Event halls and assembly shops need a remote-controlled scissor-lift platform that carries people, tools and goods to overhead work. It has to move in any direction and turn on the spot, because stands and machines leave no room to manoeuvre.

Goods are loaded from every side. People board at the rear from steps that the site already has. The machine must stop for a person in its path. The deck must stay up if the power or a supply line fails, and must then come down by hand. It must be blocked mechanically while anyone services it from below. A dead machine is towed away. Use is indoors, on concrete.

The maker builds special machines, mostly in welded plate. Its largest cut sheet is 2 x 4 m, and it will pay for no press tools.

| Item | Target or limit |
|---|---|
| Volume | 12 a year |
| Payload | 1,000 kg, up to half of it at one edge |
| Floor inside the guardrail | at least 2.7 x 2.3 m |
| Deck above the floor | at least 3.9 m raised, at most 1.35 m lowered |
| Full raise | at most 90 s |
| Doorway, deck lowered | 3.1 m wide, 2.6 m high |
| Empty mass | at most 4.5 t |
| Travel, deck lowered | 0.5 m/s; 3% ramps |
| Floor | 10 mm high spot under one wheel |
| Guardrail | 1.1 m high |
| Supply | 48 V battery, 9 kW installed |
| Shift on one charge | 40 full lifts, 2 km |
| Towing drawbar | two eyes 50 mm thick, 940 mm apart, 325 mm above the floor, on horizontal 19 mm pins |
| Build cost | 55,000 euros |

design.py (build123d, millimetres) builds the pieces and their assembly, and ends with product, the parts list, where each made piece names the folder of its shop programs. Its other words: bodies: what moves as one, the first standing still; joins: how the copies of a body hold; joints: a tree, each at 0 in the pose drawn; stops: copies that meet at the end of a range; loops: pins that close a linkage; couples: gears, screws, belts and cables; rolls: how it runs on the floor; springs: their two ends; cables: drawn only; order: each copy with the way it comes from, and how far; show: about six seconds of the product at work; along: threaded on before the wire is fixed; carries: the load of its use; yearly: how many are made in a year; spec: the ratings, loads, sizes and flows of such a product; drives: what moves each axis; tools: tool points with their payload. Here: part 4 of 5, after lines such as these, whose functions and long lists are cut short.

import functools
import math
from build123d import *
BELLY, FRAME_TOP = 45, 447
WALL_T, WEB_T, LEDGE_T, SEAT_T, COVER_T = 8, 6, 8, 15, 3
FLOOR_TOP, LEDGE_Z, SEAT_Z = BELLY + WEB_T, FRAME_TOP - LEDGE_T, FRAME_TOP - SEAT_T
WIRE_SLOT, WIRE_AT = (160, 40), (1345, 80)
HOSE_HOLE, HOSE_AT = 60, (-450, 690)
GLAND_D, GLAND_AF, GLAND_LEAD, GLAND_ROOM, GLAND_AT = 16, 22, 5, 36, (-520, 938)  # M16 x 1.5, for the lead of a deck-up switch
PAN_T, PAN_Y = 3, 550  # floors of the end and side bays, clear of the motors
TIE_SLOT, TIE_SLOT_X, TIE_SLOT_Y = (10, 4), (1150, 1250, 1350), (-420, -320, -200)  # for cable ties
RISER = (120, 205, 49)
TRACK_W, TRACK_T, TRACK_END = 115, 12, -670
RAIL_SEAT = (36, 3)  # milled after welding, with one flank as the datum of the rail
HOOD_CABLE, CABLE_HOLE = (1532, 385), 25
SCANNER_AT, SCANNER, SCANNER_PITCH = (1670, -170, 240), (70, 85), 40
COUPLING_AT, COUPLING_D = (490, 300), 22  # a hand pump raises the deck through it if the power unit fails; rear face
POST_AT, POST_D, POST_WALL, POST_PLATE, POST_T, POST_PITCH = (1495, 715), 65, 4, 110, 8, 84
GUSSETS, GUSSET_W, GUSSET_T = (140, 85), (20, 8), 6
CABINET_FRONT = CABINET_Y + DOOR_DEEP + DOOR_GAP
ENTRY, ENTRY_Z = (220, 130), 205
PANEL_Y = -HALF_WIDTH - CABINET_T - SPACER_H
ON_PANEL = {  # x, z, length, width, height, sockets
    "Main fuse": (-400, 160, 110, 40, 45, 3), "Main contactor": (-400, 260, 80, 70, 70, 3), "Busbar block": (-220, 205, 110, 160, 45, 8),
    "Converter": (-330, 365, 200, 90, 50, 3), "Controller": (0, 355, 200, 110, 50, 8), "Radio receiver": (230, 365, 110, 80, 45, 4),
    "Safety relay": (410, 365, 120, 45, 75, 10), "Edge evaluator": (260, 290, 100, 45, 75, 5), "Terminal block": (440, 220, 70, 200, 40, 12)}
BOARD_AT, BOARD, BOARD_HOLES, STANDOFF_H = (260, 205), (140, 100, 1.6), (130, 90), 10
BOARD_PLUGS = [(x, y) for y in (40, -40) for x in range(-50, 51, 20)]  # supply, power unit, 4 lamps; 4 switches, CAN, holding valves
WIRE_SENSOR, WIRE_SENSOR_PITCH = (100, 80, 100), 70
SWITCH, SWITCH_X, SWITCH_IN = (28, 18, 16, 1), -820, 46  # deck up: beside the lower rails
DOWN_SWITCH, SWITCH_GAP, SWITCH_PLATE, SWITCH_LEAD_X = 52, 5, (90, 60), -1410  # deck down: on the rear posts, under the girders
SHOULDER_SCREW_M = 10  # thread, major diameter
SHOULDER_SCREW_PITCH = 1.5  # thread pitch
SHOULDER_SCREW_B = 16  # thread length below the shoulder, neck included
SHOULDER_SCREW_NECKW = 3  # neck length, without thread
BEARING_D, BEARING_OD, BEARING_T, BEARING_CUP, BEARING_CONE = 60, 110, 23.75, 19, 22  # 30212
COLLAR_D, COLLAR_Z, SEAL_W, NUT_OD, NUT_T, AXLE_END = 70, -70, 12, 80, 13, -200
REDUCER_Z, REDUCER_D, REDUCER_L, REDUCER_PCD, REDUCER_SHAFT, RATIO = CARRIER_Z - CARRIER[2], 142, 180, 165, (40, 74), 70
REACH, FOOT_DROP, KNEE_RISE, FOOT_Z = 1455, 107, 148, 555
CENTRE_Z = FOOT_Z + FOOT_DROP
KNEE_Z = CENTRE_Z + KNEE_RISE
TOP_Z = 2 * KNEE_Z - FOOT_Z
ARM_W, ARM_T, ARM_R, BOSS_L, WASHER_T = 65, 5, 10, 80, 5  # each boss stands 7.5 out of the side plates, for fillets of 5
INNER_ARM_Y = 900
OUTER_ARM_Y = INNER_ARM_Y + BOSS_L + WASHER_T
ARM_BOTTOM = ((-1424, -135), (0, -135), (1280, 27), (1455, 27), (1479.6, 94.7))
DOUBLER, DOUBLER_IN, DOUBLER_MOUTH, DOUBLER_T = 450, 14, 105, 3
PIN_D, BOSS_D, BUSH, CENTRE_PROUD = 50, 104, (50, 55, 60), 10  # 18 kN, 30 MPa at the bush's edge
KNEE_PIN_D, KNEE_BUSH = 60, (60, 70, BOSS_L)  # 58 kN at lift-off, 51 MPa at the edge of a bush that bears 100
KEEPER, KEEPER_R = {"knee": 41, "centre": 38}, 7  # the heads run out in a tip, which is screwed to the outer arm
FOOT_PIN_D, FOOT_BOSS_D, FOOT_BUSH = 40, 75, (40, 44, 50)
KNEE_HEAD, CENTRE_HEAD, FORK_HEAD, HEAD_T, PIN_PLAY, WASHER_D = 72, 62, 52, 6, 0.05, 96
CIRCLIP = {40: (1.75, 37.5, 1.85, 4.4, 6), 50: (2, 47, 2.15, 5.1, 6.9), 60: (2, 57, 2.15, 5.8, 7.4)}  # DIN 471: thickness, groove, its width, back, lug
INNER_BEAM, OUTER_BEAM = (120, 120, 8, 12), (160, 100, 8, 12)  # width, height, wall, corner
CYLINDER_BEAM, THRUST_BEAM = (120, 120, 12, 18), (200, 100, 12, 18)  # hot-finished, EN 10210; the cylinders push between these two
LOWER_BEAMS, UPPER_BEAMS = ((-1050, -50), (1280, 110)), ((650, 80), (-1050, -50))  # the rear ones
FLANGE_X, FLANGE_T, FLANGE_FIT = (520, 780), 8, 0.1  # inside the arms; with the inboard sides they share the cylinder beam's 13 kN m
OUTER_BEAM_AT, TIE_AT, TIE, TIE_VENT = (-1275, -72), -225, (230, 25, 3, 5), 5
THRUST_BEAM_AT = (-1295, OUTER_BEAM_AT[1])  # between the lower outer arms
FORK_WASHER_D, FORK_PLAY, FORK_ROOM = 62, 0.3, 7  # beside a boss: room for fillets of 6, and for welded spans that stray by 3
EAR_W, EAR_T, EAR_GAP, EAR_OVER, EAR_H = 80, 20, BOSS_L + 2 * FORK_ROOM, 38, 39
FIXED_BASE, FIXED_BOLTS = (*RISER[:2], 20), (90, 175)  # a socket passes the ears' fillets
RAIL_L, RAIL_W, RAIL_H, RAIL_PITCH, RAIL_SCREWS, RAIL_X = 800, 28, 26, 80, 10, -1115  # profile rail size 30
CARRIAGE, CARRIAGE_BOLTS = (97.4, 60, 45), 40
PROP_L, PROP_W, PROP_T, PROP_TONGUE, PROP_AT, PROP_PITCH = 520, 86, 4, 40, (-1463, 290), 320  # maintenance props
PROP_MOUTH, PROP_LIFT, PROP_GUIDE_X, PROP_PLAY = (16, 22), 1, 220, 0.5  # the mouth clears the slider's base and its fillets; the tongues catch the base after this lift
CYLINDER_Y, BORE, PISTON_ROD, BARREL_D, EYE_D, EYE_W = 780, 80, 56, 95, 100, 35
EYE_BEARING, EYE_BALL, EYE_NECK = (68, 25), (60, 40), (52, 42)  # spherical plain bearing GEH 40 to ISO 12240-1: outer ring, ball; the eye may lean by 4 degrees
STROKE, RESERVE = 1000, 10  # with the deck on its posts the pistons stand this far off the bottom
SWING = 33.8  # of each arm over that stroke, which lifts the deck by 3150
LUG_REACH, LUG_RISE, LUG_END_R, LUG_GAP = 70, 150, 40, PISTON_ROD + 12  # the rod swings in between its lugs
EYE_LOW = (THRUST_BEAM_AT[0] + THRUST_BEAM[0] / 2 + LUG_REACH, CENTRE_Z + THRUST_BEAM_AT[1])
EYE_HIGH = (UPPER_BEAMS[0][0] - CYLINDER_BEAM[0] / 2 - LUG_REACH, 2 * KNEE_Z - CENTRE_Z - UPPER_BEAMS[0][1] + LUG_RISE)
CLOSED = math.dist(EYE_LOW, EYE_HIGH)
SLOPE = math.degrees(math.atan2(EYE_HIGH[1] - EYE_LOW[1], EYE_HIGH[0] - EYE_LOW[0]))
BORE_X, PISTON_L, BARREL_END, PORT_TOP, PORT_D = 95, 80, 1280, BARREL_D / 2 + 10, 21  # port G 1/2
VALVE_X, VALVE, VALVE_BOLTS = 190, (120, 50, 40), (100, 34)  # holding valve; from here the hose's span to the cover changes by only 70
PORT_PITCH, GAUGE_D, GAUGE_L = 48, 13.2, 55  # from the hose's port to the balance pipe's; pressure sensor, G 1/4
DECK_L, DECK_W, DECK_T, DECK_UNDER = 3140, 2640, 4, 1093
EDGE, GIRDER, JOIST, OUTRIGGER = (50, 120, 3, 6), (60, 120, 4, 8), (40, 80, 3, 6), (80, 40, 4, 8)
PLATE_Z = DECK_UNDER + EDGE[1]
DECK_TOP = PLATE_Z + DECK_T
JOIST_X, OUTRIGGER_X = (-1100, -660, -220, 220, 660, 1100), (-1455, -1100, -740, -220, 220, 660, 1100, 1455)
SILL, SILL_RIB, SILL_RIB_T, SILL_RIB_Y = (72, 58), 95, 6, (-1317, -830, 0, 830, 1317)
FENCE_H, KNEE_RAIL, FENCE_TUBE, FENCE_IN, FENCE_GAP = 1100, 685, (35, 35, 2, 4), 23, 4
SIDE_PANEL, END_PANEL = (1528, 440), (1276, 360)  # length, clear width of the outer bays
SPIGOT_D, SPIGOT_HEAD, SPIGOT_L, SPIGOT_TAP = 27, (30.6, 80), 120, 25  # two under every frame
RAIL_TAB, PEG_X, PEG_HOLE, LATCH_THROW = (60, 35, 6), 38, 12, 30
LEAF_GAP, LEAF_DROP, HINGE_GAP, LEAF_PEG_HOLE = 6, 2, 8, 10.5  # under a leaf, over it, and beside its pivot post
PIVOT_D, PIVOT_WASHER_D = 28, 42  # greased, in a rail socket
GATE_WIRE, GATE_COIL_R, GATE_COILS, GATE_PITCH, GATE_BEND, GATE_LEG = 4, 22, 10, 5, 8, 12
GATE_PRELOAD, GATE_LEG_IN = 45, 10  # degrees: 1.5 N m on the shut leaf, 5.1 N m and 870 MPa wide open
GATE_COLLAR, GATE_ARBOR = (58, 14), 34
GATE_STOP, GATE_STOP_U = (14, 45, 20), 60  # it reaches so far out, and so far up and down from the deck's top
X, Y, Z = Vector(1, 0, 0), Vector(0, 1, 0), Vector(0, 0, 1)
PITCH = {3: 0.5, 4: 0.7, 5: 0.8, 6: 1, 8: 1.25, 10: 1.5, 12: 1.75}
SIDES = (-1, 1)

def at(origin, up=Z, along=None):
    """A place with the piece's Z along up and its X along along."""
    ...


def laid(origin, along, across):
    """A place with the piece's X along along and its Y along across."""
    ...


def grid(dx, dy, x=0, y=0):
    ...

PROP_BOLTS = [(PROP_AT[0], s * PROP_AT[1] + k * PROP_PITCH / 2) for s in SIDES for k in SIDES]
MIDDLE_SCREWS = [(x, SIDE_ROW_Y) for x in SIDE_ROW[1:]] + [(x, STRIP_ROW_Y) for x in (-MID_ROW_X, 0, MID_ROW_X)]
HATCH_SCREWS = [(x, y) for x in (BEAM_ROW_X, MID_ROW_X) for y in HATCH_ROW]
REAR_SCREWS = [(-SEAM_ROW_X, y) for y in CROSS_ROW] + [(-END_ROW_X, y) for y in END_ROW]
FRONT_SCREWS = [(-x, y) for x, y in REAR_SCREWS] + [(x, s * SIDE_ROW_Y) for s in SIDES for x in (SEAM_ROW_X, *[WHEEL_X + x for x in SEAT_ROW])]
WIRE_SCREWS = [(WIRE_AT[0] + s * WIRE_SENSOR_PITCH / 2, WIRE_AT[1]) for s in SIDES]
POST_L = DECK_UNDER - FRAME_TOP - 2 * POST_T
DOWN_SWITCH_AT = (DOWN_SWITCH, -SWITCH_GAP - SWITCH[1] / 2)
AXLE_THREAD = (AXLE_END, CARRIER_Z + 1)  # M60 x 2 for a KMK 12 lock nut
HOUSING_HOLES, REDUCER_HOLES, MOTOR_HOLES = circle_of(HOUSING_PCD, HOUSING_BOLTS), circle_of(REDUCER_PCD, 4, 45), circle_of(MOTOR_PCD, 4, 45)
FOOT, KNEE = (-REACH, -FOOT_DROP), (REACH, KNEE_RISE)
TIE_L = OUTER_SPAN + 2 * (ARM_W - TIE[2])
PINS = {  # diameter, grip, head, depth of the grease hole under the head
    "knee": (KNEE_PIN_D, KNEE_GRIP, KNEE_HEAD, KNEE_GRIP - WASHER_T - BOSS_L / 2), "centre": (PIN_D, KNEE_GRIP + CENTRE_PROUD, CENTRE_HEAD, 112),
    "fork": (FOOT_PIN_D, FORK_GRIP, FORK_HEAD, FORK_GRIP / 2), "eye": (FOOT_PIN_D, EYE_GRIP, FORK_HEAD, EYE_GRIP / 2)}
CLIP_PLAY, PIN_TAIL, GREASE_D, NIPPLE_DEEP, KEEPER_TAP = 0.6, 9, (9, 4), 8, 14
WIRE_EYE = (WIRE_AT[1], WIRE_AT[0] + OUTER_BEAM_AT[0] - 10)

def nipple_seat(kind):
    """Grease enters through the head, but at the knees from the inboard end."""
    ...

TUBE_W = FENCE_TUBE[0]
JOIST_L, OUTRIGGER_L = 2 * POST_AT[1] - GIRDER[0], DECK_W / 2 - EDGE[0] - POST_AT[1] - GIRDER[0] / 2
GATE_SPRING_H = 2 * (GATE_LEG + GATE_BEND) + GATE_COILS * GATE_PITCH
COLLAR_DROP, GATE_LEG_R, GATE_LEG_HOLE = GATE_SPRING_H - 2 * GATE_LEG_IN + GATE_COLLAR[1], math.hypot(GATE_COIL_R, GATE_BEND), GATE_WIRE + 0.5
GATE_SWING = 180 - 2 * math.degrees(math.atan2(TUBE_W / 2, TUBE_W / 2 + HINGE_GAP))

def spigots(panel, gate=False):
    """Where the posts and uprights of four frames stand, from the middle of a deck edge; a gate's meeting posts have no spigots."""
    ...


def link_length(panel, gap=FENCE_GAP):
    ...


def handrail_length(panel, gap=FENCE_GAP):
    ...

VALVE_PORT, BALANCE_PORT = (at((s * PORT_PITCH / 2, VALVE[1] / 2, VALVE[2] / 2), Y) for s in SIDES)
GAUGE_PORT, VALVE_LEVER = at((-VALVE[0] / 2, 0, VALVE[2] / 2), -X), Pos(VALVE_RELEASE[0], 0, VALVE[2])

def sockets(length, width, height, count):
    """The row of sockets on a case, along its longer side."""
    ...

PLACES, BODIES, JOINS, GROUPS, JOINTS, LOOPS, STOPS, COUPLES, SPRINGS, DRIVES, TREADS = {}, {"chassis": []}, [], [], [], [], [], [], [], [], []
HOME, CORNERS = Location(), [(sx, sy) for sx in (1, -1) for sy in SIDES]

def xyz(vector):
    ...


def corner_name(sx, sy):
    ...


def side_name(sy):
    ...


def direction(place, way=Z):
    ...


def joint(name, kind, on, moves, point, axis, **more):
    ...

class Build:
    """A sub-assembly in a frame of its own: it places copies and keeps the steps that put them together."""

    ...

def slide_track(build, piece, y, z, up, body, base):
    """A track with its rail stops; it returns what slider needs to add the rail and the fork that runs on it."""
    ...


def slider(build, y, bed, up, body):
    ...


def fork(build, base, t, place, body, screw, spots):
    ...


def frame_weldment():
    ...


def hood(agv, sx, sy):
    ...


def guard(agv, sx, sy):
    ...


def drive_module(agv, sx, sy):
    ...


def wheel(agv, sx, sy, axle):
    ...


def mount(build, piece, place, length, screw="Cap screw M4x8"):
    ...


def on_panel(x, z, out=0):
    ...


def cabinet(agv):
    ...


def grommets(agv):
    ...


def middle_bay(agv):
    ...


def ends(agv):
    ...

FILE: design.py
def covers(agv):
    top, front = FRAME_TOP + COVER_T, Build("front cover", reach=300)
    front.put("Front cover", Pos(0, 0, FRAME_TOP))
    front.put("Wire sensor", Pos(*WIRE_AT, FRAME_TOP), -Z)
    front.drive("Hexagon bolt M6x12", [Pos(*p, top) for p in WIRE_SCREWS])
    agv.fit(front)
    for s in SIDES:
        strip, gland = Build(f"{side_name(s)} cover", reach=100), (GLAND_AT[0], s * GLAND_AT[1])
        strip.put("Middle cover", at((0, 0, top - COVER_T * (s > 0)), s * Z))
        strip.put("Cable gland", Pos(*gland, top))
        strip.drive("Gland nut", [at((*gland, FRAME_TOP), -Z)])
        agv.fit(strip)
        agv.put("Hatch", laid((0, 0, FRAME_TOP), s * X, s * Y))
    agv.drive("Hose grommet", [Pos(HOSE_AT[0], s * HOSE_AT[1], top) for s in SIDES])
    agv.put("Rear cover", Pos(0, 0, FRAME_TOP))
    agv.drive("Cover grommet", [Pos(SWITCH_LEAD_X, s * (POST_AT[1] - CABLE_HOLE), top) for s in SIDES])
    middle = [(x, s * y) for s in SIDES for x, y in MIDDLE_SCREWS] + [(s * x, y) for s in SIDES for x, y in HATCH_SCREWS]
    agv.drive("Hexagon bolt M6x12", [Pos(*p, top) for p in (*FRONT_SCREWS, *middle, *REAR_SCREWS)])
    for s in SIDES:  # stowed; they go on the lower rails before anyone works under the deck
        prop = Build(f"{side_name(s)} prop", frame=laid((PROP_AT[0], s * PROP_AT[1], top), s * Y, -s * X), reach=200)
        channel = prop.put("Maintenance prop")
        for k in SIDES:
            prop.put("Prop guide", laid((k * PROP_GUIDE_X - GUSSET_T / 2, 0, 0), Y, Z), weld=channel)
        agv.fit(prop)
    agv.drive("Hexagon bolt M6x16", [Pos(*p, top + PROP_T) for p in PROP_BOLTS], 200)


def down_switch(sy):
    """The face of a switch plate, about the switch."""
    return laid((POST_D / 2 - POST_AT[0], sy * POST_AT[1], DECK_UNDER), X, Z) * at((*DOWN_SWITCH_AT, sy * GUSSET_T / 2), sy * Z)


def post(agv, sx, sy):
    place, high = Pos(sx * POST_AT[0], sy * POST_AT[1], FRAME_TOP), POST_T + POST_L
    unit = Build(f"{corner_name(sx, sy)} post", frame=place, reach=800)
    foot = unit.put("Post foot")
    tube_ = unit.put("Post", laid((0, 0, POST_T + POST_L / 2), Z, X), weld=foot)
    cap = unit.put("Post cap", Pos(0, 0, high), weld=tube_)
    for piece, z, up, ways, plate in (("Foot gusset", POST_T, Z, (X, Y, -X, -Y), foot), ("Cap gusset", high, -Z, (Y, -Y), cap)):
        for way in ways:
            unit.put(piece, laid(way * (POST_D / 2) + Z * z, way, up) * Pos(0, 0, -GUSSET_T / 2), way, weld=[plate, tube_])
    if sx < 0:
        unit.put("Switch plate", laid((POST_D / 2, GUSSET_T / 2, high + POST_T), X, Z), X, weld=tube_)
        mount(unit, "Limit switch", place.inverse() * down_switch(sy), SWITCH[0], "Cap screw M4x10")
    agv.fit(unit)
    agv.drive("Hexagon bolt M8x16", [place * Pos(*p, POST_T) for p in grid(POST_PITCH, POST_PITCH)], 800)


def arm_frame(body, z, along, across, y, beams, lugs=None):
    """Two box arms and the beams between them; along points to the knee and across to the knee's side."""
    frame, bushes, bellies = Build(body, body, laid((0, 0, z), along, across)), [], []
    ties = [frame.put(piece, laid((*spot, 0), -Z if piece == "Outer beam" else Z, -X), -Y) for piece, spot in beams]
    through = beams[0][0] == "Cylinder beam"
    for s in SIDES:  # in the jig, each arm is built up from its inboard side
        arm, out = Build(f"{body} {side_name(s)} arm", body, frame.frame * Pos(0, 0, s * y), 400), s * Z
        plates = [arm.put("Arm window side" if through else "Arm side", Pos(0, 0, -s * (ARM_W - ARM_T) / 2 - ARM_T / 2), out, weld=ties)]
        strips = [arm.put(piece, way=out, weld=plates) for piece in ("Arm back", "Arm belly")]
        if through:
            arm.put("Beam flange", Pos(0, 0, s * (ARM_W / 2 - ARM_T - FLANGE_T / 2) - FLANGE_T / 2), out, weld=[ties[0], *strips])
        plates.append(arm.put("Arm side", Pos(0, 0, s * (ARM_W - ARM_T) / 2 - ARM_T / 2), out, weld=strips))
        if y == OUTER_ARM_Y:  # the pins are fast in the outer arms and turn in the inner ones
            eyes = [("Centre boss", (0, 0), -along.X * X, None, 0), ("Keeper boss", KNEE, -X, None, 0)]
        else:
            eyes = [("Arm boss", (0, 0), X, "Arm bush", BUSH[2]), ("Knee boss", KNEE, X, "Knee bush", KNEE_BUSH[2])]
        for piece, spot, tip, liner, length in (*eyes, ("Foot boss", FOOT, X, "Foot bush", FOOT_BUSH[2])):
            eye = arm.put(piece, at((*spot, 0), s * Z, tip), s * Z, weld=plates)
            bushes += [(liner, Pos(*spot, s * y - length / 2), s, eye)] if liner else []
        for k in SIDES:  # once the bosses are welded all round
            arm.put("Arm doubler", Pos(0, 0, k * (ARM_W + DOUBLER_T) / 2 - DOUBLER_T / 2), k * Z, weld=plates[k == s])
        frame.steps += arm.steps
        bellies.append(strips[1])
    if lugs:
        lug, root = lugs
        for offset in (s * CYLINDER_Y + shift for s in SIDES for shift in (LUG_GAP / 2, -LUG_GAP / 2 - EAR_T)):
            frame.put(lug, root * Pos(0, 0, offset), direction(root, X), 200, weld=ties[0])
    if body == "lower outer arms":
        middle = (TIE_AT, ARM_BOTTOM[0][1] - TIE[1] / 2)
        tie = frame.put("Arm tie", laid((*middle, 0), Z, -X), -Y, weld=bellies)
        frame.drive("Tie cap", [at((*middle, s * TIE_L / 2), s * Z) for s in SIDES], weld=tie)
    for liner, place, s, eye in bushes:
        frame.put(liner, place, s * Z, 200, press=eye)
    return frame


def pinned(agv, kind, point, way, body, set_screws=None, tip=X, washer=None):
    """A pin whose middle lies at point and whose head looks along way."""
    d, grip, *_ = PINS[kind]
    place = at(Vector(point) + way * (grip / 2), way, tip)
    agv.put(f"{kind.title()} pin", place, way, 250, body)
    agv.drive("Grease nipple", [place * nipple_seat(kind)], 30, body)
    if washer:
        agv.drive("Hexagon bolt M6x16", [place * Pos(KEEPER[kind], 0, HEAD_T)], body=body)
        agv.put(washer, place * Pos(0, 0, -grip), -way, 30, body)
    agv.put(f"Circlip {d}", place * Pos(0, 0, -grip - CLIP_PLAY - CIRCLIP[d][0]), -way, 20, body)
    if set_screws:
        screws = [agv.copy("Set screw", at(Vector(point) + way * (s * (grip - EAR_T) / 2) + set_screws * (d / 2 + 20), set_screws), body) for s in SIDES]
        agv.step(screws, set_screws, 600)


def forked(agv, kind, point, way, body, set_screws, opening):
    """A pin through a fork, whose two washers are slid in from the side of its opening."""
    piece, width = ("Eye spacer", EYE_BALL[1]) if kind == "eye" else ("Fork washer", BOSS_L)
    agv.step([agv.copy(piece, at(Vector(point) + Y * (s * (width / 2 + FORK_PLAY)), s * Y), body) for s in SIDES], opening.normalized(), 100)
    pinned(agv, kind, point, way, body, set_screws)


def cross_pins(agv, kind, x, z, body):
    washer, middle = "Knee washer" if kind == "knee" else "Thrust washer", INNER_ARM_Y - BOSS_L / 2 - WASHER_T + PINS[kind][1] / 2
    for s in SIDES:
        agv.put(washer, at((x, s * (INNER_ARM_Y + BOSS_L / 2), z), s * Y), Z, 400, body)
        pinned(agv, kind, (x, s * middle, z), s * Y, body, tip=X if x < 0 else -X, washer=washer)


def cylinder_place(s):
    return Pos(EYE_LOW[0], s * CYLINDER_Y, EYE_LOW[1]) * Rot(0, -SLOPE, 0)


def valve_place(s):
    """Its port looks inboard."""
    return cylinder_place(s) * Pos(VALVE_X, 0, PORT_TOP) * Rot(0, 0, 90 + 90 * s)


def scissor(agv):
    lo, li, ui, uo = "lower outer arms", "lower inner arms", "upper inner arms", "upper outer arms"
    upper_z = 2 * KNEE_Z - CENTRE_Z
    agv.fit(arm_frame(lo, CENTRE_Z, X, Z, OUTER_ARM_Y, [("Thrust beam", THRUST_BEAM_AT)], ("Cylinder lug", Pos(THRUST_BEAM_AT[0] + THRUST_BEAM[0] / 2, THRUST_BEAM_AT[1]))))
    agv.fit(arm_frame(li, CENTRE_Z, -X, Z, INNER_ARM_Y, [("Inner beam", p) for p in LOWER_BEAMS]))
    cross_pins(agv, "centre", 0, CENTRE_Z, lo)
    for s in SIDES:
        side = side_name(s)
        forked(agv, "fork", (REACH, s * INNER_ARM_Y, FOOT_Z), s * Y, "chassis", X, X)
        forked(agv, "fork", (-REACH, s * OUTER_ARM_Y, FOOT_Z), s * Y, f"lower {side} slider", -X, -X)
        place, unit = cylinder_place(s), Build(f"{side} cylinder", f"{side} barrel", reach=200)
        parts = unit.step([unit.copy("Cylinder barrel", place), unit.copy("Cylinder rod", place, f"{side} rod")])
        for x, part, body, arms in ((0, parts[0], f"{side} barrel", lo), (CLOSED, parts[1], f"{side} rod", ui)):
            eye = place * at((x, 0, 0), Y)
            unit.step([unit.copy("Eye race", eye, body, press=part), unit.copy("Eye ball", eye, arms)], Y)
        unit.drive("Holding valve", [valve_place(s)])
        unit.drive("Cap screw M6x50", [valve_place(s) * Pos(*p, VALVE[2]) for p in grid(*VALVE_BOLTS)])
        unit.drive("Burst valve", [valve_place(s) * port for port in (VALVE_PORT, BALANCE_PORT)])
        unit.drive("Pressure sensor", [valve_place(s) * GAUGE_PORT])
        agv.fit(unit)
        forked(agv, "eye", place.position, -s * Y, lo, Z, Z)
        # 165 bar at 8 l/min for the pair; the relief valve opens at 180 bar, and a valve on each cylinder holds the deck
        DRIVES.append({"joint": f"{side} cylinder", "by": parts, "rated": 83000, "peak": 90000, "speed": 13})
    saddle = Pos(UPPER_BEAMS[0][0] - CYLINDER_BEAM[0] / 2, UPPER_BEAMS[0][1]) * Rot(0, 180, 0)
    agv.fit(arm_frame(ui, upper_z, X, -Z, INNER_ARM_Y, list(zip(("Cylinder beam", "Inner beam"), UPPER_BEAMS)), ("Rod lug", saddle)))
    cross_pins(agv, "knee", REACH, KNEE_Z, lo)
    for s in SIDES:
        forked(agv, "eye", (EYE_HIGH[0], s * CYLINDER_Y, EYE_HIGH[1]), -s * Y, ui, Z, Z)
    top = arm_frame(uo, upper_z, -X, -Z, OUTER_ARM_Y, [("Outer beam", OUTER_BEAM_AT)])
    top.drive("Wire eye", [laid((*OUTER_BEAM_AT, 0), -Z, -X) * Pos(*WIRE_EYE, OUTER_BEAM[1] / 2)])
    agv.fit(top)
    cross_pins(agv, "knee", -REACH, KNEE_Z, uo)
    cross_pins(agv, "centre", 0, upper_z, uo)

    joint("foot", "hinge", "chassis", li, (REACH, 0, FOOT_Z), Y, range=[0, SWING])
    joint("lower centre", "hinge", li, lo, (0, 0, CENTRE_Z), Y, range=[-2 * SWING, 0])
    joint("front knee", "hinge", lo, ui, (REACH, 0, KNEE_Z), Y, range=[0, 2 * SWING])
    joint("upper centre", "hinge", ui, uo, (0, 0, upper_z), Y, range=[-2 * SWING, 0])
    joint("deck", "hinge", uo, "deck", (REACH, 0, TOP_Z), Y, range=[0, SWING])
    LOOPS.append({"between": [li, uo], "at": [-REACH, 0, KNEE_Z], "axis": xyz(Y)})
    for s in SIDES:
        side, eye = side_name(s), [EYE_HIGH[0], s * CYLINDER_Y, EYE_HIGH[1]]
        for level, on, arms, point in (("lower", "chassis", lo, [-REACH, s * OUTER_ARM_Y, FOOT_Z]), ("upper", "deck", ui, [-REACH, s * INNER_ARM_Y, TOP_Z])):
            joint(f"{level} {side} slider", "slide", on, f"{level} {side} slider", point, X, range=[0, RAIL_X + (RAIL_L - CARRIAGE[0]) / 2 + REACH])
            LOOPS.append({"between": [arms, f"{level} {side} slider"], "at": point, "axis": xyz(Y)})
        joint(f"{side} barrel", "hinge", lo, f"{side} barrel", (EYE_LOW[0], s * CYLINDER_Y, EYE_LOW[1]), Y)
        joint(f"{side} cylinder", "slide", f"{side} barrel", f"{side} rod", eye, direction(Rot(0, -SLOPE, 0), X), range=[0, STROKE - RESERVE])
        LOOPS.append({"between": [f"{side} rod", ui], "at": eye, "axis": xyz(Y)})
    STOPS.append({"joint": "right cylinder", "at": 0, "between": ["Girder-1", "Post cap-1"]})

def socketed(unit, piece, out, across, panel, seams):
    """An edge tube takes its sockets before it goes on the plates."""
    edge = Build(f"{piece.lower()} {len(PLACES.get(piece, [])) + 1}", "deck", laid(out * (across - EDGE[0]) / 2 + Z * (DECK_UNDER + EDGE[1] / 2), out.cross(Z), out), 200)
    tube_ = edge.put(piece, weld=seams)
    edge.step([edge.copy("Rail socket", laid((x, EDGE[0] / 2 - FENCE_IN, 0), Z, X), weld=tube_) for x in spigots(panel, out == -X)])
    unit.fit(edge, -Z)
    return tube_


def deck(agv):
    unit, mid, under, tracks = Build("deck", "deck"), DECK_UNDER + EDGE[1] / 2, PLATE_Z - OUTRIGGER[1], {}
    plate = unit.put("Middle deck plate", Pos(0, 0, PLATE_Z))
    wings = {s: unit.put("Side deck plate", laid((0, 0, PLATE_Z), s * X, s * Y), s * Y, weld=plate) for s in SIDES}
    sides = {s: socketed(unit, "Deck side", s * Y, DECK_W, SIDE_PANEL, [wings[s]]) for s in SIDES}
    rims = [socketed(unit, "Deck end" if s > 0 else "Rear deck end", s * X, DECK_L, END_PANEL, [plate, *sides.values()]) for s in SIDES]
    girders = {s: unit.put("Girder", Pos(0, s * POST_AT[1], mid), -Z, weld=[plate, wings[s], *rims]) for s in SIDES}
    for x in JOIST_X:
        unit.put("Joist", laid((x, 0, PLATE_Z - JOIST[1] / 2), Y, -X), -Z, weld=[plate, *girders.values()])
    for s in SIDES:
        unit.put("Gate stop", laid((-DECK_L / 2, s * GATE_STOP_U - GATE_STOP[2] / 2, DECK_TOP), -X, Z), -X, weld=rims[0])
    sill = unit.put("Sill", Pos(DECK_L / 2, 0, DECK_TOP), X, weld=plate)
    for y in SILL_RIB_Y:
        unit.put("Sill rib", at((DECK_L / 2, y + SILL_RIB_T / 2, DECK_TOP), -Y), -Z, weld=[sill, rims[1]])
    for s in SIDES:
        y = s * (POST_AT[1] + (GIRDER[0] + OUTRIGGER_L) / 2)
        ribs = [unit.put("Outrigger", laid((x, y, PLATE_Z - OUTRIGGER[1] / 2), Y, -X), -Z, weld=[wings[s], sides[s], girders[s]]) for x in OUTRIGGER_X]
        unit.put("Riser", at((REACH, s * OUTER_ARM_Y, under), -Z), -Z, weld=ribs[-1])
        tracks[s] = slide_track(unit, "Upper track", s * INNER_ARM_Y, under, -Z, f"upper {side_name(s)} slider", ribs[:3])
    for s in SIDES:
        slider(unit, *tracks[s])
        fork(unit, "Fixed base", FIXED_BASE[2], at((REACH, s * OUTER_ARM_Y, under - RISER[2]), -Z), "deck", "Hexagon bolt M12x40", grid(*FIXED_BOLTS))
    agv.fit(unit)
    for s in SIDES:
        forked(agv, "fork", (REACH, s * OUTER_ARM_Y, TOP_Z), s * Y, "deck", X, X - Z)
        forked(agv, "fork", (-REACH, s * INNER_ARM_Y, TOP_Z), s * Y, f"upper {side_name(s)} slider", -X, -X - Z)
    return {0: plate, **wings}


def rail_frame(agv, name, place, kind, panel, plates, corner, hinged=False):
    """One frame, drawn with X toward the deck's corner from the middle of its bay; gives its top rail and the face of its inner spigot."""
    gap = HINGE_GAP if hinged else FENCE_GAP
    unit, x, link = Build(name, name, place, 200), (panel[1] + TUBE_W) / 2, link_length(panel, gap)
    top_z, knee_z = FENCE_H - TUBE_W / 2, KNEE_RAIL - TUBE_W / 2
    if corner:
        top = unit.put("Rear handrail" if hinged else f"{kind} handrail", laid((x - handrail_length(panel, gap) / 2, 0, top_z), X, Z))
        legs = [unit.put("Fence upright", laid((-x, 0, (FENCE_H - TUBE_W) / 2), Z, X), Y, weld=top)]
    else:
        top = unit.put(f"{kind} gate rail", laid((0, 0, top_z), X, Z))
        legs = [unit.put("Fence post", laid((-x, 0, top_z / 2), Z, -X), Y, weld=top)]
    legs.append(unit.put("Fence post", laid((x, 0, top_z / 2), Z, X), Y, weld=top))
    bars = [unit.put(f"{kind} bay bar", Pos(0, 0, z), Y, weld=legs) for z in (TUBE_W / 2, knee_z)]
    unit.put("Fence baluster", laid((0, 0, (top_z + knee_z) / 2), Z, X), Y, weld=[top, bars[1]])
    for s, leg in zip(SIDES, legs):
        unit.put("Spigot", Pos(s * x, 0, 0), -Z, weld=leg)
    if hinged:
        unit.put("Rear link bar", Pos(-x - (TUBE_W + link) / 2, 0, knee_z), Y, weld=legs[0])
        seat = at((PEG_X - x - TUBE_W - link - gap, 0, FENCE_H + RAIL_TAB[2]), -Z, -X)
    elif corner:
        seat = at((-x - TUBE_W / 2, 0, KNEE_RAIL + RAIL_TAB[2]), -Z, -X)
    else:
        unit.put(f"{kind} link bar", laid((x + (TUBE_W + link) / 2, 0, knee_z), -X, Z), Y, weld=legs[1])
        seat = at((x + TUBE_W / 2, 0, FENCE_H - TUBE_W - RAIL_TAB[2]))
    tab = unit.put("Rail tab", seat, Y, weld=top if hinged else legs[not corner])
    unit.drive("Dowel", [seat * Pos(PEG_X, 0)], press=tab)
    agv.fit(unit)
    STOPS.append({"joint": name, "at": 0, "between": [bars[0], plates[(place.position.Y > POST_AT[1]) - (place.position.Y < -POST_AT[1])]]})
    return top, place * at((-x, 0, DECK_UNDER - DECK_TOP), -Z)


def gate_leaf(agv, name, place, half):
    """A leaf that opens inward only, and that its spring shuts; drawn like a frame. Gives its top rail."""
    unit, x, top_z = Build(name, name, place, 200), (END_PANEL[1] + TUBE_W) / 2, FENCE_H - LEAF_DROP - TUBE_W / 2
    knee_z, under = KNEE_RAIL - LEAF_DROP - TUBE_W / 2, place * Pos(x, 0, DECK_UNDER - DECK_TOP)
    top = unit.put("Leaf rail", laid((0, 0, top_z), X, Z))
    legs = [unit.put("Leaf post", laid((s * x, 0, (LEAF_GAP + top_z) / 2), Z, s * X), Y, weld=top) for s in SIDES]
    bars = [unit.put("End bay bar", Pos(0, 0, z), Y, weld=legs) for z in (LEAF_GAP + TUBE_W / 2, knee_z)]
    unit.put("Fence baluster", laid((0, 0, (top_z + knee_z) / 2), Z, X), Y, weld=[top, bars[1]])
    unit.put("Gate pivot", Pos(x, 0, LEAF_GAP), -Z, weld=legs[1])
    agv.put("Pivot washer", place * Pos(x, 0, 0), body=name)
    agv.fit(unit)
    spring = agv.put(f"{side_name(half).title()} gate spring", under, -Z, 150, "deck")
    collar = under * Rot(0, 0, half * math.degrees(math.atan2(GATE_BEND, GATE_COIL_R)))
    agv.put("Spring collar", collar, -Z, 150, name)
    agv.drive("Set screw", [collar * at((-PIVOT_D / 2 - 20, 0, GATE_COLLAR[1] / 2 - COLLAR_DROP), -X)], body=name)
    tips = [xyz((under * Pos(GATE_COIL_R, s * half * GATE_BEND, z)).position) for s, z in ((-1, GATE_LEG_IN), (1, GATE_LEG_IN - GATE_SPRING_H))]
    SPRINGS.append({"copy": spring, "from": ["deck", tips[0]], "to": [name, tips[1]]})
    joint(name, "hinge", "deck", name, under.position, half * Z, range=[0, GATE_SWING], after={"rear latch": LATCH_THROW})
    number = 1 + (half > 0)
    STOPS.extend([{"joint": name, "at": 0, "between": [bars[0], f"Gate stop-{number}"]}, {"joint": name, "at": GATE_SWING, "between": [top, f"Rear handrail-{number}"]}])
    return top


def guardrail(agv, plates, side, kind, panel, out, distance):
    """Four frames on the deck edge that looks along out. People board by the rear gate. To load goods, undo a hand screw and lift its corner frame out; draw the bolt, and the middle frames follow."""
    (length, bay), along, origin, rails = panel, out.cross(Z), out * distance + Z * DECK_TOP, {}
    latch, lift, hinged = f"{side} latch", SPIGOT_L + 10, side == "rear"
    for half in SIDES:
        gate, corner, screw = (f"{side} {name} {1 + (half > 0)}" for name in ("gate frame", "corner frame", "hand screw"))
        near, far = (at(origin + along * (half * (FENCE_GAP / 2 + u)), Z, along * half) for u in (bay / 2 + TUBE_W, length - bay / 2 - TUBE_W))
        if hinged:
            rails[half] = gate_leaf(agv, gate, near, half)
        else:
            rails[half], foot = rail_frame(agv, gate, near, kind, panel, plates, False)
            joint(gate, "slide", "deck", gate, foot.position, Z, range=[0, lift], comes_out=True, lifts_off=True, after={screw: 16 * 360, corner: 2 * lift, latch: LATCH_THROW})
        _, foot = rail_frame(agv, corner, far, kind, panel, plates, True, hinged)
        agv.drive("Hand screw", [foot], 40, screw)
        joint(corner, "slide", "deck", corner, foot.position, Z, range=[0, 2 * lift], comes_out=True, lifts_off=True, after={screw: 16 * 360})
        joint(screw, "screw", corner, screw, foot.position, -Z, pitch=PITCH[10], range=[0, 16 * 360], comes_out=True)
    place = laid(origin, along, out) * at((0, -TUBE_W / 2, FENCE_H - LEAF_DROP * hinged - TUBE_W / 2), -Y)
    gates = [f"{side} gate frame {k}" for k in (1, 2)]
    agv.step([agv.copy("Rail latch", place, gates[0], weld=rails[-1]), agv.copy("Latch bolt", place, latch), agv.copy("Latch keeper", place, gates[1], weld=rails[1])])
    joint(latch, "slide", gates[0], latch, (place * Pos(-40, 0, 7)).position, -along, range=[0, LATCH_THROW])


def whole_machine():
    agv = Build("AGV")
    frame, tracks = frame_weldment()
    agv.fit(frame)
    grommets(agv)
    for corner in CORNERS:
        axle = drive_module(agv, *corner)
        hood(agv, *corner)
        wheel(agv, *corner, axle)
        guard(agv, *corner)
    middle_bay(agv)
    cabinet(agv)
    ends(agv)
    covers(agv)
    for s in SIDES:
        mount(agv, "Limit switch", Pos(SWITCH_X, s * (OUTER_ARM_Y - SWITCH_IN), FRAME_TOP + TRACK_T + RAIL_SEAT[1]), SWITCH[0], "Cap screw M4x10")
        slider(agv, *tracks[s])
        fork(agv, "Fixed base", FIXED_BASE[2], Pos(REACH, s * INNER_ARM_Y, FRAME_TOP + RISER[2]), "chassis", "Hexagon bolt M12x40", grid(*FIXED_BOLTS))
    scissor(agv)
    for corner in CORNERS:
        post(agv, *corner)
    plates = deck(agv)
    for s in SIDES:
        guardrail(agv, plates, side_name(s), "Side", SIDE_PANEL, s * Y, DECK_W / 2 - FENCE_IN)
        guardrail(agv, plates, "front" if s > 0 else "rear", "End", END_PANEL, s * X, DECK_L / 2 - FENCE_IN)
    return GROUPS + agv.steps


ORDER = whole_machine()


# Pieces

ORANGE, BLACK, WHITE, GREY = "#f59b08 paint", "black paint", "white paint", "#8f9598 paint"
S235, S355, C45 = "mild steel S235", "structural steel S355", "steel C45"
MADE = {
    (S355, ORANGE): """Floor, Spine, Bulkhead, Right side plate, Left side plate, Front plate, Rear plate, Side ledge, Cross ledge, End ledge, Drive seat, Riser,
        Lower track, Upper track, Rail stop, Lug plate, Lug strip, Arm side, Arm back, Arm belly, Arm doubler, Arm boss, Foot boss, Inner beam, Outer beam, Arm tie,
        Cylinder lug, Rod lug, Maintenance prop, Deck side, Deck end, Girder, Joist, Outrigger, Fence post, Fence upright, Fence baluster, Side handrail, End handrail,
        Side bay bar, End bay bar, Side link bar, End link bar, Spigot, Side gate rail, End gate rail, Rail socket, Centre boss, Knee boss, Keeper boss, Cylinder beam,
        Beam flange, Arm window side, Bay beam, Edge rail, Tie cap, Rear deck end, Gate stop, Leaf post, Leaf rail, Rear handrail, Rear link bar, Gate pivot, Thrust beam""",
    (S235, ORANGE): """Front cover, Middle cover, Rear cover, Left hood wall, Right hood wall, Left hood top, Right hood top, Hood gusset, Button guard, Guard bar,
        Guard return, Guard strip, Guard block, Guard foot, Guard tab, Front box, Scanner shelf, Post, Post foot, Post cap, Foot gusset, Cap gusset, Middle deck plate,
        Side deck plate, Sill, Sill rib, Hatch, End floor, Side floor, Prop guide, Switch plate, Rail tab, Scanner roof""",
    (S355, BLACK): "Coupler base, Coupler ear, Fork ear, Fixed base, Slider base, Bracket top, Bracket cheek, Bracket tie, Moving plate, Bearing housing",
    ("steel DC01", WHITE): "Cabinet shell, Cabinet side, Mullion, Lock door, Plain door, Door lap",
    (S235, "zinc steel"): "Mounting panel, Spring perch, Thrust washer, Knee washer, Fork washer, Eye spacer, Spring collar",
    ("alloy steel 42CrMo4", "blackened steel"): "Knee pin, Centre pin, Fork pin, Eye pin",
    ("alloy steel 42CrMo4", "steel"): "Axle",
    ("hardened shaft steel", "ground steel"): "Roller shaft",
    ("alloy steel 42CrMo4", "ground steel"): "Guide rod",
    (C45, GREY): "Hub, Hub cap",
    ("ductile iron", GREY): "Right wheel plate, Left wheel plate",
    (C45, "blackened steel"): "Roller core",
    ("phosphor bronze", "bronze"): "Roller washer, Pivot washer",
    ("rubber PU", "#3b3129 plastic"): "Roller tread",
    ("spring steel", BLACK): "Spring, Left gate spring, Right gate spring",
    ("FR4", "green"): "IO board"}


def thread(d, pitch, start, end, male=False):
    return {"male": male, "d": d, "pitch": pitch, "from": list(start), "to": list(end)}


def taps(m, spots, z0, z1):
    return [thread(m, PITCH[m], (*p, z0), (*p, z1)) for p in spots]


def unit(name, material, finish, grams, threads=()):
    return {"bought": name, "material": material, "finish": finish, "grams": grams, **({"threads": list(threads)} if threads else {})}


SERVO = "servo motor 48 V 1.5 kW 3000 rpm 4.8 N m, 130 flange, with encoder and 24 V brake with monitored hand release"
REDUCER = f"planetary reducer {RATIO}:1, size 142, 550 N m, splined output DIN 5480 W40 x 2"
CYLINDER = f"single-acting hydraulic cylinder {BORE}/{PISTON_ROD} x {STROKE}, eye ends bored 68, valve pad, breather on the rod side, 210 bar"
SWIVEL, GLAND = "spherical plain bearing GEH 40 ES-2RS, 40 x 68 x 40, 127 kN, 640 kN static", "cable gland M16 x 1.5 with lock nut"
TAPER, RAIL = "taper roller bearing 30212, 60 x 110 x 23.75", "profile rail and carriage 30, standard, 800 long, 38.7 kN"
BUTTON, LASHING = "mushroom emergency stop button, 22 mm hole, twist release, 2 NC, 24 V", "weld-on lashing ring 3 t"
HINGE, SWING_LOCK, LATCH, PUCK = "concealed weld-on cabinet hinge 40", "swing-handle cam lock 132", "weld-on barrel bolt 8 mm with keeper", "puck antenna 2.4 GHz"
COUPLING = "self-sealing bulkhead quick coupling M22 x 1.5, 250 bar"
BOUGHT = {
    "Motor stator": unit(SERVO, "steel and copper in aluminium", BLACK, 6200), "Motor rotor": unit(SERVO, "steel", "steel", 3000),
    "Motor brake": unit(SERVO, "steel and copper", BLACK, 2600), "Motor encoder": unit(SERVO, "aluminium", BLACK, 450),
    "Reducer housing": unit(REDUCER, "steel", GREY, 10500, taps(10, REDUCER_HOLES, 0, -19) + taps(8, MOTOR_HOLES, -REDUCER_L, 18 - REDUCER_L)),
    "Reducer output": unit(REDUCER, "steel", "steel", 6000), "Reducer input": unit(REDUCER, "steel", "steel", 600),
    "Bearing cup": unit(TAPER, "bearing steel", "ground steel", 290), "Bearing cone": unit(TAPER, "bearing steel", "ground steel", 590),
    "Shaft seal": unit("rotary shaft seal 70 x 110 x 12, type AS, nbr", "rubber NBR", "black rubber", 70),
    "Lock nut": unit("bearing lock nut KMK 12, M60 x 2, with locking insert", "steel", "blackened steel", 160, [thread(BEARING_D, 2, (0, 0, 0), (0, 0, NUT_T))]),
    "Hub key": unit("key 18 x 11 x 56, DIN 6885 A", C45, "steel", 81),
    "Motor key": unit("key 6 x 6 x 40, DIN 6885 A", C45, "steel", 11),
    "Guide bush": unit("wrapped composite bush 30 x 34 x 30", "steel, bronze and PTFE", "bronze", 45),
    "Needle bearing": unit("sealed drawn cup needle bearing HK2530-2RS, 25 x 32 x 30, greased for life", "bearing steel", "bright steel", 47),
    "Knee bush": unit("solid aluminium bronze bush 60 E7 x 70 r6 x 80, CuAl10Ni5Fe4, with grease grooves", "bronze", "bronze", 620),
    "Arm bush": unit("wrapped bronze bush 50 x 55 x 60", "bronze", "bronze", 210), "Foot bush": unit("wrapped bronze bush 40 x 44 x 50", "bronze", "bronze", 112),
    "Circlip 40": unit("shaft circlip DIN 471 40 x 1.75, groove 37.5 x 1.85", "spring steel", "blackened steel", 6) | {"flexible": True},
    "Circlip 50": unit("shaft circlip DIN 471 50 x 2, groove 47 x 2.15", "spring steel", "blackened steel", 9.8) | {"flexible": True},
    "Circlip 60": unit("shaft circlip DIN 471 60 x 2, groove 57 x 2.15", "spring steel", "blackened steel", 12.9) | {"flexible": True},
    "Grease nipple": unit("cone grease nipple M10x1", "steel", "zinc steel", 7, [thread(10, 1, (0, 0, 0), (0, 0, -5.5), True)]),
    "Profile rail": unit(RAIL, "bearing steel", "blackened steel", 3576),
    "Carriage": unit(RAIL, "bearing steel", "blackened steel", 880, taps(8, grid(CARRIAGE_BOLTS, CARRIAGE_BOLTS), CARRIAGE[2], CARRIAGE[2] - 10)),
    "Cylinder barrel": unit(CYLINDER, "steel", ORANGE, 26800, taps(6, grid(*VALVE_BOLTS, VALVE_X), PORT_TOP, PORT_TOP - 12)),
    "Holding valve": unit("flanged solenoid poppet valve, normally shut, free flow inward, 24 V 14 W, 250 bar, with 200 bar relief and release lever", "steel", "zinc steel", 2000,
                          [*[thread(PORT_D, 1.814, p.position, p.position - Y * 16) for p in (VALVE_PORT, BALANCE_PORT)], thread(GAUGE_D, 1.337, GAUGE_PORT.position, GAUGE_PORT.position + X * 15)]),
    "Pressure sensor": unit("pressure sensor 24 V, 0 to 250 bar, 4 to 20 mA, G1/4", "stainless steel", "steel", 90, [thread(GAUGE_D, 1.337, (0, 0, 0), (0, 0, -12), True)]),
    "Eye race": unit(SWIVEL, "bearing steel", "blackened steel", 190), "Eye ball": unit(SWIVEL, "bearing steel", "blackened steel", 360),
    "Pump coupling": unit(COUPLING, "steel", "zinc steel", 190, [thread(COUPLING_D, 1.5, (0, 0, 0), (0, 0, -30), True)]),
    "Coupling nut": unit(COUPLING, "steel", "zinc steel", 25, [thread(COUPLING_D, 1.5, (0, 0, 0), (0, 0, 8))]),
    "Hand screw": unit("flat knurled thumb screw DIN 653 M10 x 25", "steel", "zinc steel", 78, [thread(10, PITCH[10], (0, 0, 0), (0, 0, -25), True)]),
    "Cylinder rod": unit(CYLINDER, "steel, hard chromed", "chrome", 33600),
    "Burst valve": unit("hose-burst valve G1/2, 350 bar", "steel", "zinc steel", 170, [thread(PORT_D, 1.814, (0, 0, 0), (0, 0, -13), True)]),
    "Power unit": unit("hydraulic power unit 48 V 3 kW 8 l/min 180 bar, 20 l tank, contactor, relief and check valves, "
                       "flow-regulated 24 V lowering valve with release lever", "steel and oil", BLACK, 52000),
    "Battery": unit("lithium iron phosphate battery 51.2 V 200 Ah with management, thermistors, 160 A fuse and 80 A fuse at its charge inlet", "steel case", BLACK, 92000),
    "Servo drive": unit("servo drive 48 V 40 A, 100 A peak, CAN, safe torque off, brake output and monitor input", "aluminium", BLACK, 1500),
    "Tilt sensor": unit("tilt sensor 24 V, two axes, CAN", "aluminium", BLACK, 130),
    "Limit switch": unit("inductive proximity switch 24 V, 10 mm range", "PBT", "black plastic", 20),
    "Main fuse": unit("fuse holder with 160 A 80 V slow fuse and 20 A branch fuse", "PA6 and copper", "black plastic", 300),
    "Main contactor": unit("DC contactor 80 V 250 A, 24 V coil", "PA6 and copper", "black plastic", 700),
    "Busbar block": unit("covered two-pole busbar block 250 A with fused branches", "PA6 and copper", "grey plastic", 1300),
    "Converter": unit("DC converter 48 V to 24 V 20 A", "aluminium", "aluminium", 1100),
    "Controller": unit("vehicle controller 24 V, two CAN ports", "aluminium", "aluminium", 900),
    "Radio receiver": unit("radio remote receiver 24 V, CAN, with stop relay", "PC", "yellow plastic", 350),
    "Safety relay": unit("configurable two-channel safety relay 24 V with inputs for stop loop, each edge and each scanner", "PA6", "yellow plastic", 280),
    "Edge evaluator": unit("safety edge evaluator 24 V for two 8.2 kOhm edges, two NC relay contacts for each", "PA6", "yellow plastic", 210),
    "Terminal block": unit("plug-in distribution block 24 V 20 A, 12 ways, each outlet with its own 2 A or 5 A fuse", "PA6", "grey plastic", 480),
    "Wire sensor": unit("draw-wire sensor 24 V, 4 m, CAN", "aluminium", "aluminium", 900, taps(6, [(s * WIRE_SENSOR_PITCH / 2, 0) for s in SIDES], 0, -12)),
    "Wire eye": unit("eye screw M6", "steel", "zinc steel", 13, [thread(6, 1, (0, 0, 0), (0, 0, -10), True)]),
    "Scanner": unit("obstacle laser scanner 24 V 4 W, with outputs for a warning and a stop field", "PC and aluminium", "black plastic", 330, taps(4, [(0, s * SCANNER_PITCH / 2) for s in SIDES], 0, -8)),
    "Lamp": unit("twin-strip LED lamp 24 V 3 W", "PC", "light grey plastic", 55),
    "Safety edge": unit("safety edge on its mounting rail, 60 x 42, 2534 long, 24 V, 8.2 kOhm", "rubber EPDM", "black rubber", 2700),
    "Stop button body": unit(BUTTON, "pa6", "black plastic", 14, [thread(22, 1.5, (0, 0, -13), (0, 0, -0.5), True)]),
    "Stop button head": unit(BUTTON, "pa6", "red plastic", 14), "Stop button contacts": unit(BUTTON, "pa6", "grey plastic", 28),
    "Stop button nut": unit(BUTTON, "pa6", "grey plastic", 3, [thread(22, 1.5, (0, 0, 0), (0, 0, 6))]),
    "Charge socket": unit("charging socket 80 V 80 A", "PA6", "black plastic", 280), "Isolator": unit("battery isolator switch 80 V 250 A", "PA6", "red plastic", 330),
    "Brake handle": unit("twist-lock T-handle with M12 bush and sheathed pull cable", "steel", "red plastic", 120, [thread(12, PITCH[12], (0, 0, 0), (0, 0, -12), True)]),
    "Cable gland": unit(GLAND, "PA6", "black plastic", 8, [thread(GLAND_D, 1.5, (0, 0, 0), (0, 0, -10), True)]),
    "Gland nut": unit(GLAND, "PA6", "black plastic", 1.5, [thread(GLAND_D, 1.5, (0, 0, 0), (0, 0, 6))]),
    "Antenna": unit(PUCK, "ABS", "black plastic", 30, [thread(20, 1.5, (0, 0, 0), (0, 0, -12), True)]),
    "Antenna nut": unit(PUCK, "brass", "nickel", 10, [thread(20, 1.5, (0, 0, 0), (0, 0, 5))]),
    "Ring clip": unit(LASHING, "forged steel", ORANGE, 170), "Lashing ring": unit(LASHING, "forged steel", "#c0181e paint", 450),
    "Hinge leaf": unit(HINGE, "steel", WHITE, 35), "Hinge fork": unit(HINGE, "steel", WHITE, 22),
    "Lock body": unit(SWING_LOCK, "zinc", BLACK, 160), "Lock cap": unit(SWING_LOCK, "PA6", "black plastic", 14),
    "Lock handle": unit(SWING_LOCK, "zinc", "#2b2b2d paint", 110), "Lock cam": unit(SWING_LOCK, "steel", "zinc steel", 35),
    "Rail latch": unit(LATCH, "steel", "zinc steel", 160), "Latch bolt": unit(LATCH, "steel", "zinc steel", 40), "Latch keeper": unit(LATCH, "steel", "zinc steel", 55),
    "Web grommet": unit("cable grommet, 25 hole, 6 plate, 18 bore", "rubber EPDM", "black rubber", 4),
    "Wall grommet": unit("cable grommet, 25 hole, 8 plate, 18 bore", "rubber EPDM", "black rubber", 5),
    "Hose grommet": unit("cable grommet, 60 hole, 3 plate, 53 bore", "rubber EPDM", "black rubber", 9),
    "Cover grommet": unit("cable grommet, 25 hole, 3 plate, 18 bore", "rubber EPDM", "black rubber", 3),
    "Entry grommet": unit("grommet strip for 10 plate, 650 long", "rubber EPDM", "black rubber", 50),
    "Panel grommet": unit("grommet strip for 4 plate, 650 long", "rubber EPDM", "black rubber", 33),
    "Spine grommet": unit("grommet strip for 6 plate, 1110 long", "rubber EPDM", "black rubber", 65),
    "Middle grommet": unit("grommet strip for 6 plate, 1030 long", "rubber EPDM", "black rubber", 60),
    "Side grommet": unit("grommet strip for 6 plate, 1390 long", "rubber EPDM", "black rubber", 82),
    "Lowering knob": unit("spring-return pull knob with M12 bush and sheathed pull cable", "steel", "red plastic", 160, [thread(12, PITCH[12], (0, 0, 0), (0, 0, -12), True)]),
    "Shoulder screw": unit("shoulder screw 12 x 20, M10, ISO 7379, 12.9", "alloy steel 12.9", "zinc steel", 40.2,
                           [thread(SHOULDER_SCREW_M, SHOULDER_SCREW_PITCH, (0, 0, -SHOULDER_SCREW_NECKW), (0, 0, -SHOULDER_SCREW_B), True)]),
    "Spacer": unit("spacer sleeve 8.4 x 20 x 10", "steel", "zinc steel", 20),
    "Standoff": unit("brass standoff M3 x 10 with a 6 mm stud", "brass", "brass", 2.1, [thread(3, 0.5, (0, 0, 0), (0, 0, -6), True), *taps(3, [(0, 0)], STANDOFF_H, 3)]),
    "Dowel": {"bought": "ISO2338 10x24"}, "Wheel dowel": {"bought": "ISO2338 8x28"}, "Set screw": {"bought": "ISO4026 M8x20"}, "Nut M12": {"bought": "ISO7040 M12"}, "Nut M6": {"bought": "ISO7040 M6"},
    **{name: {"bought": f"{standard} {name.split()[-1]}", "finish": "zinc steel"} for kind, standard in (("Cap screw", "ISO4762"), ("Countersunk screw", "ISO10642"), ("Hexagon bolt", "ISO4017"))
       for name in PLACES if name.startswith(kind)}}
PIECES = {name.strip(): {"folder": name.strip().lower().replace(" ", "_"), "material": material, "finish": finish}
          for (material, finish), names in MADE.items() for name in names.split(",")}
PIECES["Axle"]["threads"] = [thread(BEARING_D, 2, (0, 0, AXLE_THREAD[0]), (0, 0, AXLE_THREAD[1]), True)]


# Harness

CABLES, LANES = [], {-1: 0, 1: 0}
BEND, PULL_BEND = 3.5, 15  # radius in diameters: leads and hoses, pull cables


def cable(d, *corners, finish="black rubber", bend=BEND):
    """A lead through corners (x, y, z), or (body, x, y, z) where it is off the chassis."""
    bodies = [c[0] if len(c) > 3 else "chassis" for c in corners]
    points = [Vector(*c[-3:]) for c in corners]
    ways = [(b - a).normalized() for a, b in zip(points, points[1:])]
    through = [(bodies[0], points[0], ways[0])]
    for body, p, a, b in zip(bodies[1:], points[1:], ways, ways[1:]):
        leg = bend * d * math.tan(math.radians(a.get_angle(b)) / 2)
        through += [(body, p - a * leg, a), (body, p + b * leg, b)]
    through.append((bodies[-1], points[-1], ways[-1]))
    CABLES.append({"d": d, "finish": finish, "through": [[body, xyz(p), xyz(way)] for body, p, way in through]})


def socket(name, k):
    if name == "IO board":
        return tuple((on_panel(*BOARD_AT, STANDOFF_H + BOARD[2]) * Pos(BOARD_PLUGS[k])).position)
    x, z, *case = ON_PANEL[name]
    return tuple((on_panel(x, z, -2) * Pos(sockets(*case)[k])).position)


def floor_socket(spot, case, k, z):
    """The last two corners of a lead that comes down from the height z."""
    x, y, top = sockets(*case)[k]
    return (spot[0] + x, spot[1] + y, z), (spot[0] + x, spot[1] + y, FLOOR_TOP + top - 2)


def post_on(spot, offset, top, z):
    x, y = spot[0] + offset[0], spot[1] + offset[1]
    return (x, y, z), (x, y, FLOOR_TOP + top)


def jumper(d, a, b, finish="black rubber"):
    a, b, y = socket(*a), socket(*b), PANEL_Y - 115 - 3 * len(CABLES)
    cable(d, a, (a[0], y, a[2]), (b[0], y, b[2]), b, finish=finish)


def trunk(start, way):
    """From a socket in the cabinet through its entry to the next free lane that runs toward way; gives the corners and the lane."""
    n, (x, y, z) = LANES[way], socket(*start)
    LANES[way] += 1
    across, height, front, lane = way * (84 - 24 * (n // 4)), ENTRY_Z - 36 + 24 * (n % 4), CABINET_FRONT + 30 + 14 * (n % 5), -690 + 24 * n
    return [(x, y, z), (x, front, z), (across, front, height), (across, lane, height)], lane, height


def along_floor(start, way):
    """On through a bulkhead and down to the floor of an end bay, where the lead is tied; gives the corners and its place there."""
    corners, lane, z = trunk(start, way)
    y, low = TIE_SLOT_Y[1] + 6 * LANES[way], BELLY + PAN_T + 3
    return [*corners, (way * 960, lane, z), (way * 1100, y, low), (way * 1380, y, low)], y


def on_valve(s, seat, lead):
    """The last two corners of a line that ends on a holding valve."""
    return [(f"{side_name(s)} barrel", *(valve_place(s) * seat * Pos(0, 0, z)).position) for z in (lead, 0)]


def to_valve(s, shift, seat, lead, low=380):
    """Up through the cover, ahead of all that the lower beam sweeps."""
    x, y = HOSE_AT[0] + shift[0], s * HOSE_AT[1] + shift[1]
    return [(x, y, low), (x, y, 570), *on_valve(s, seat, lead)]
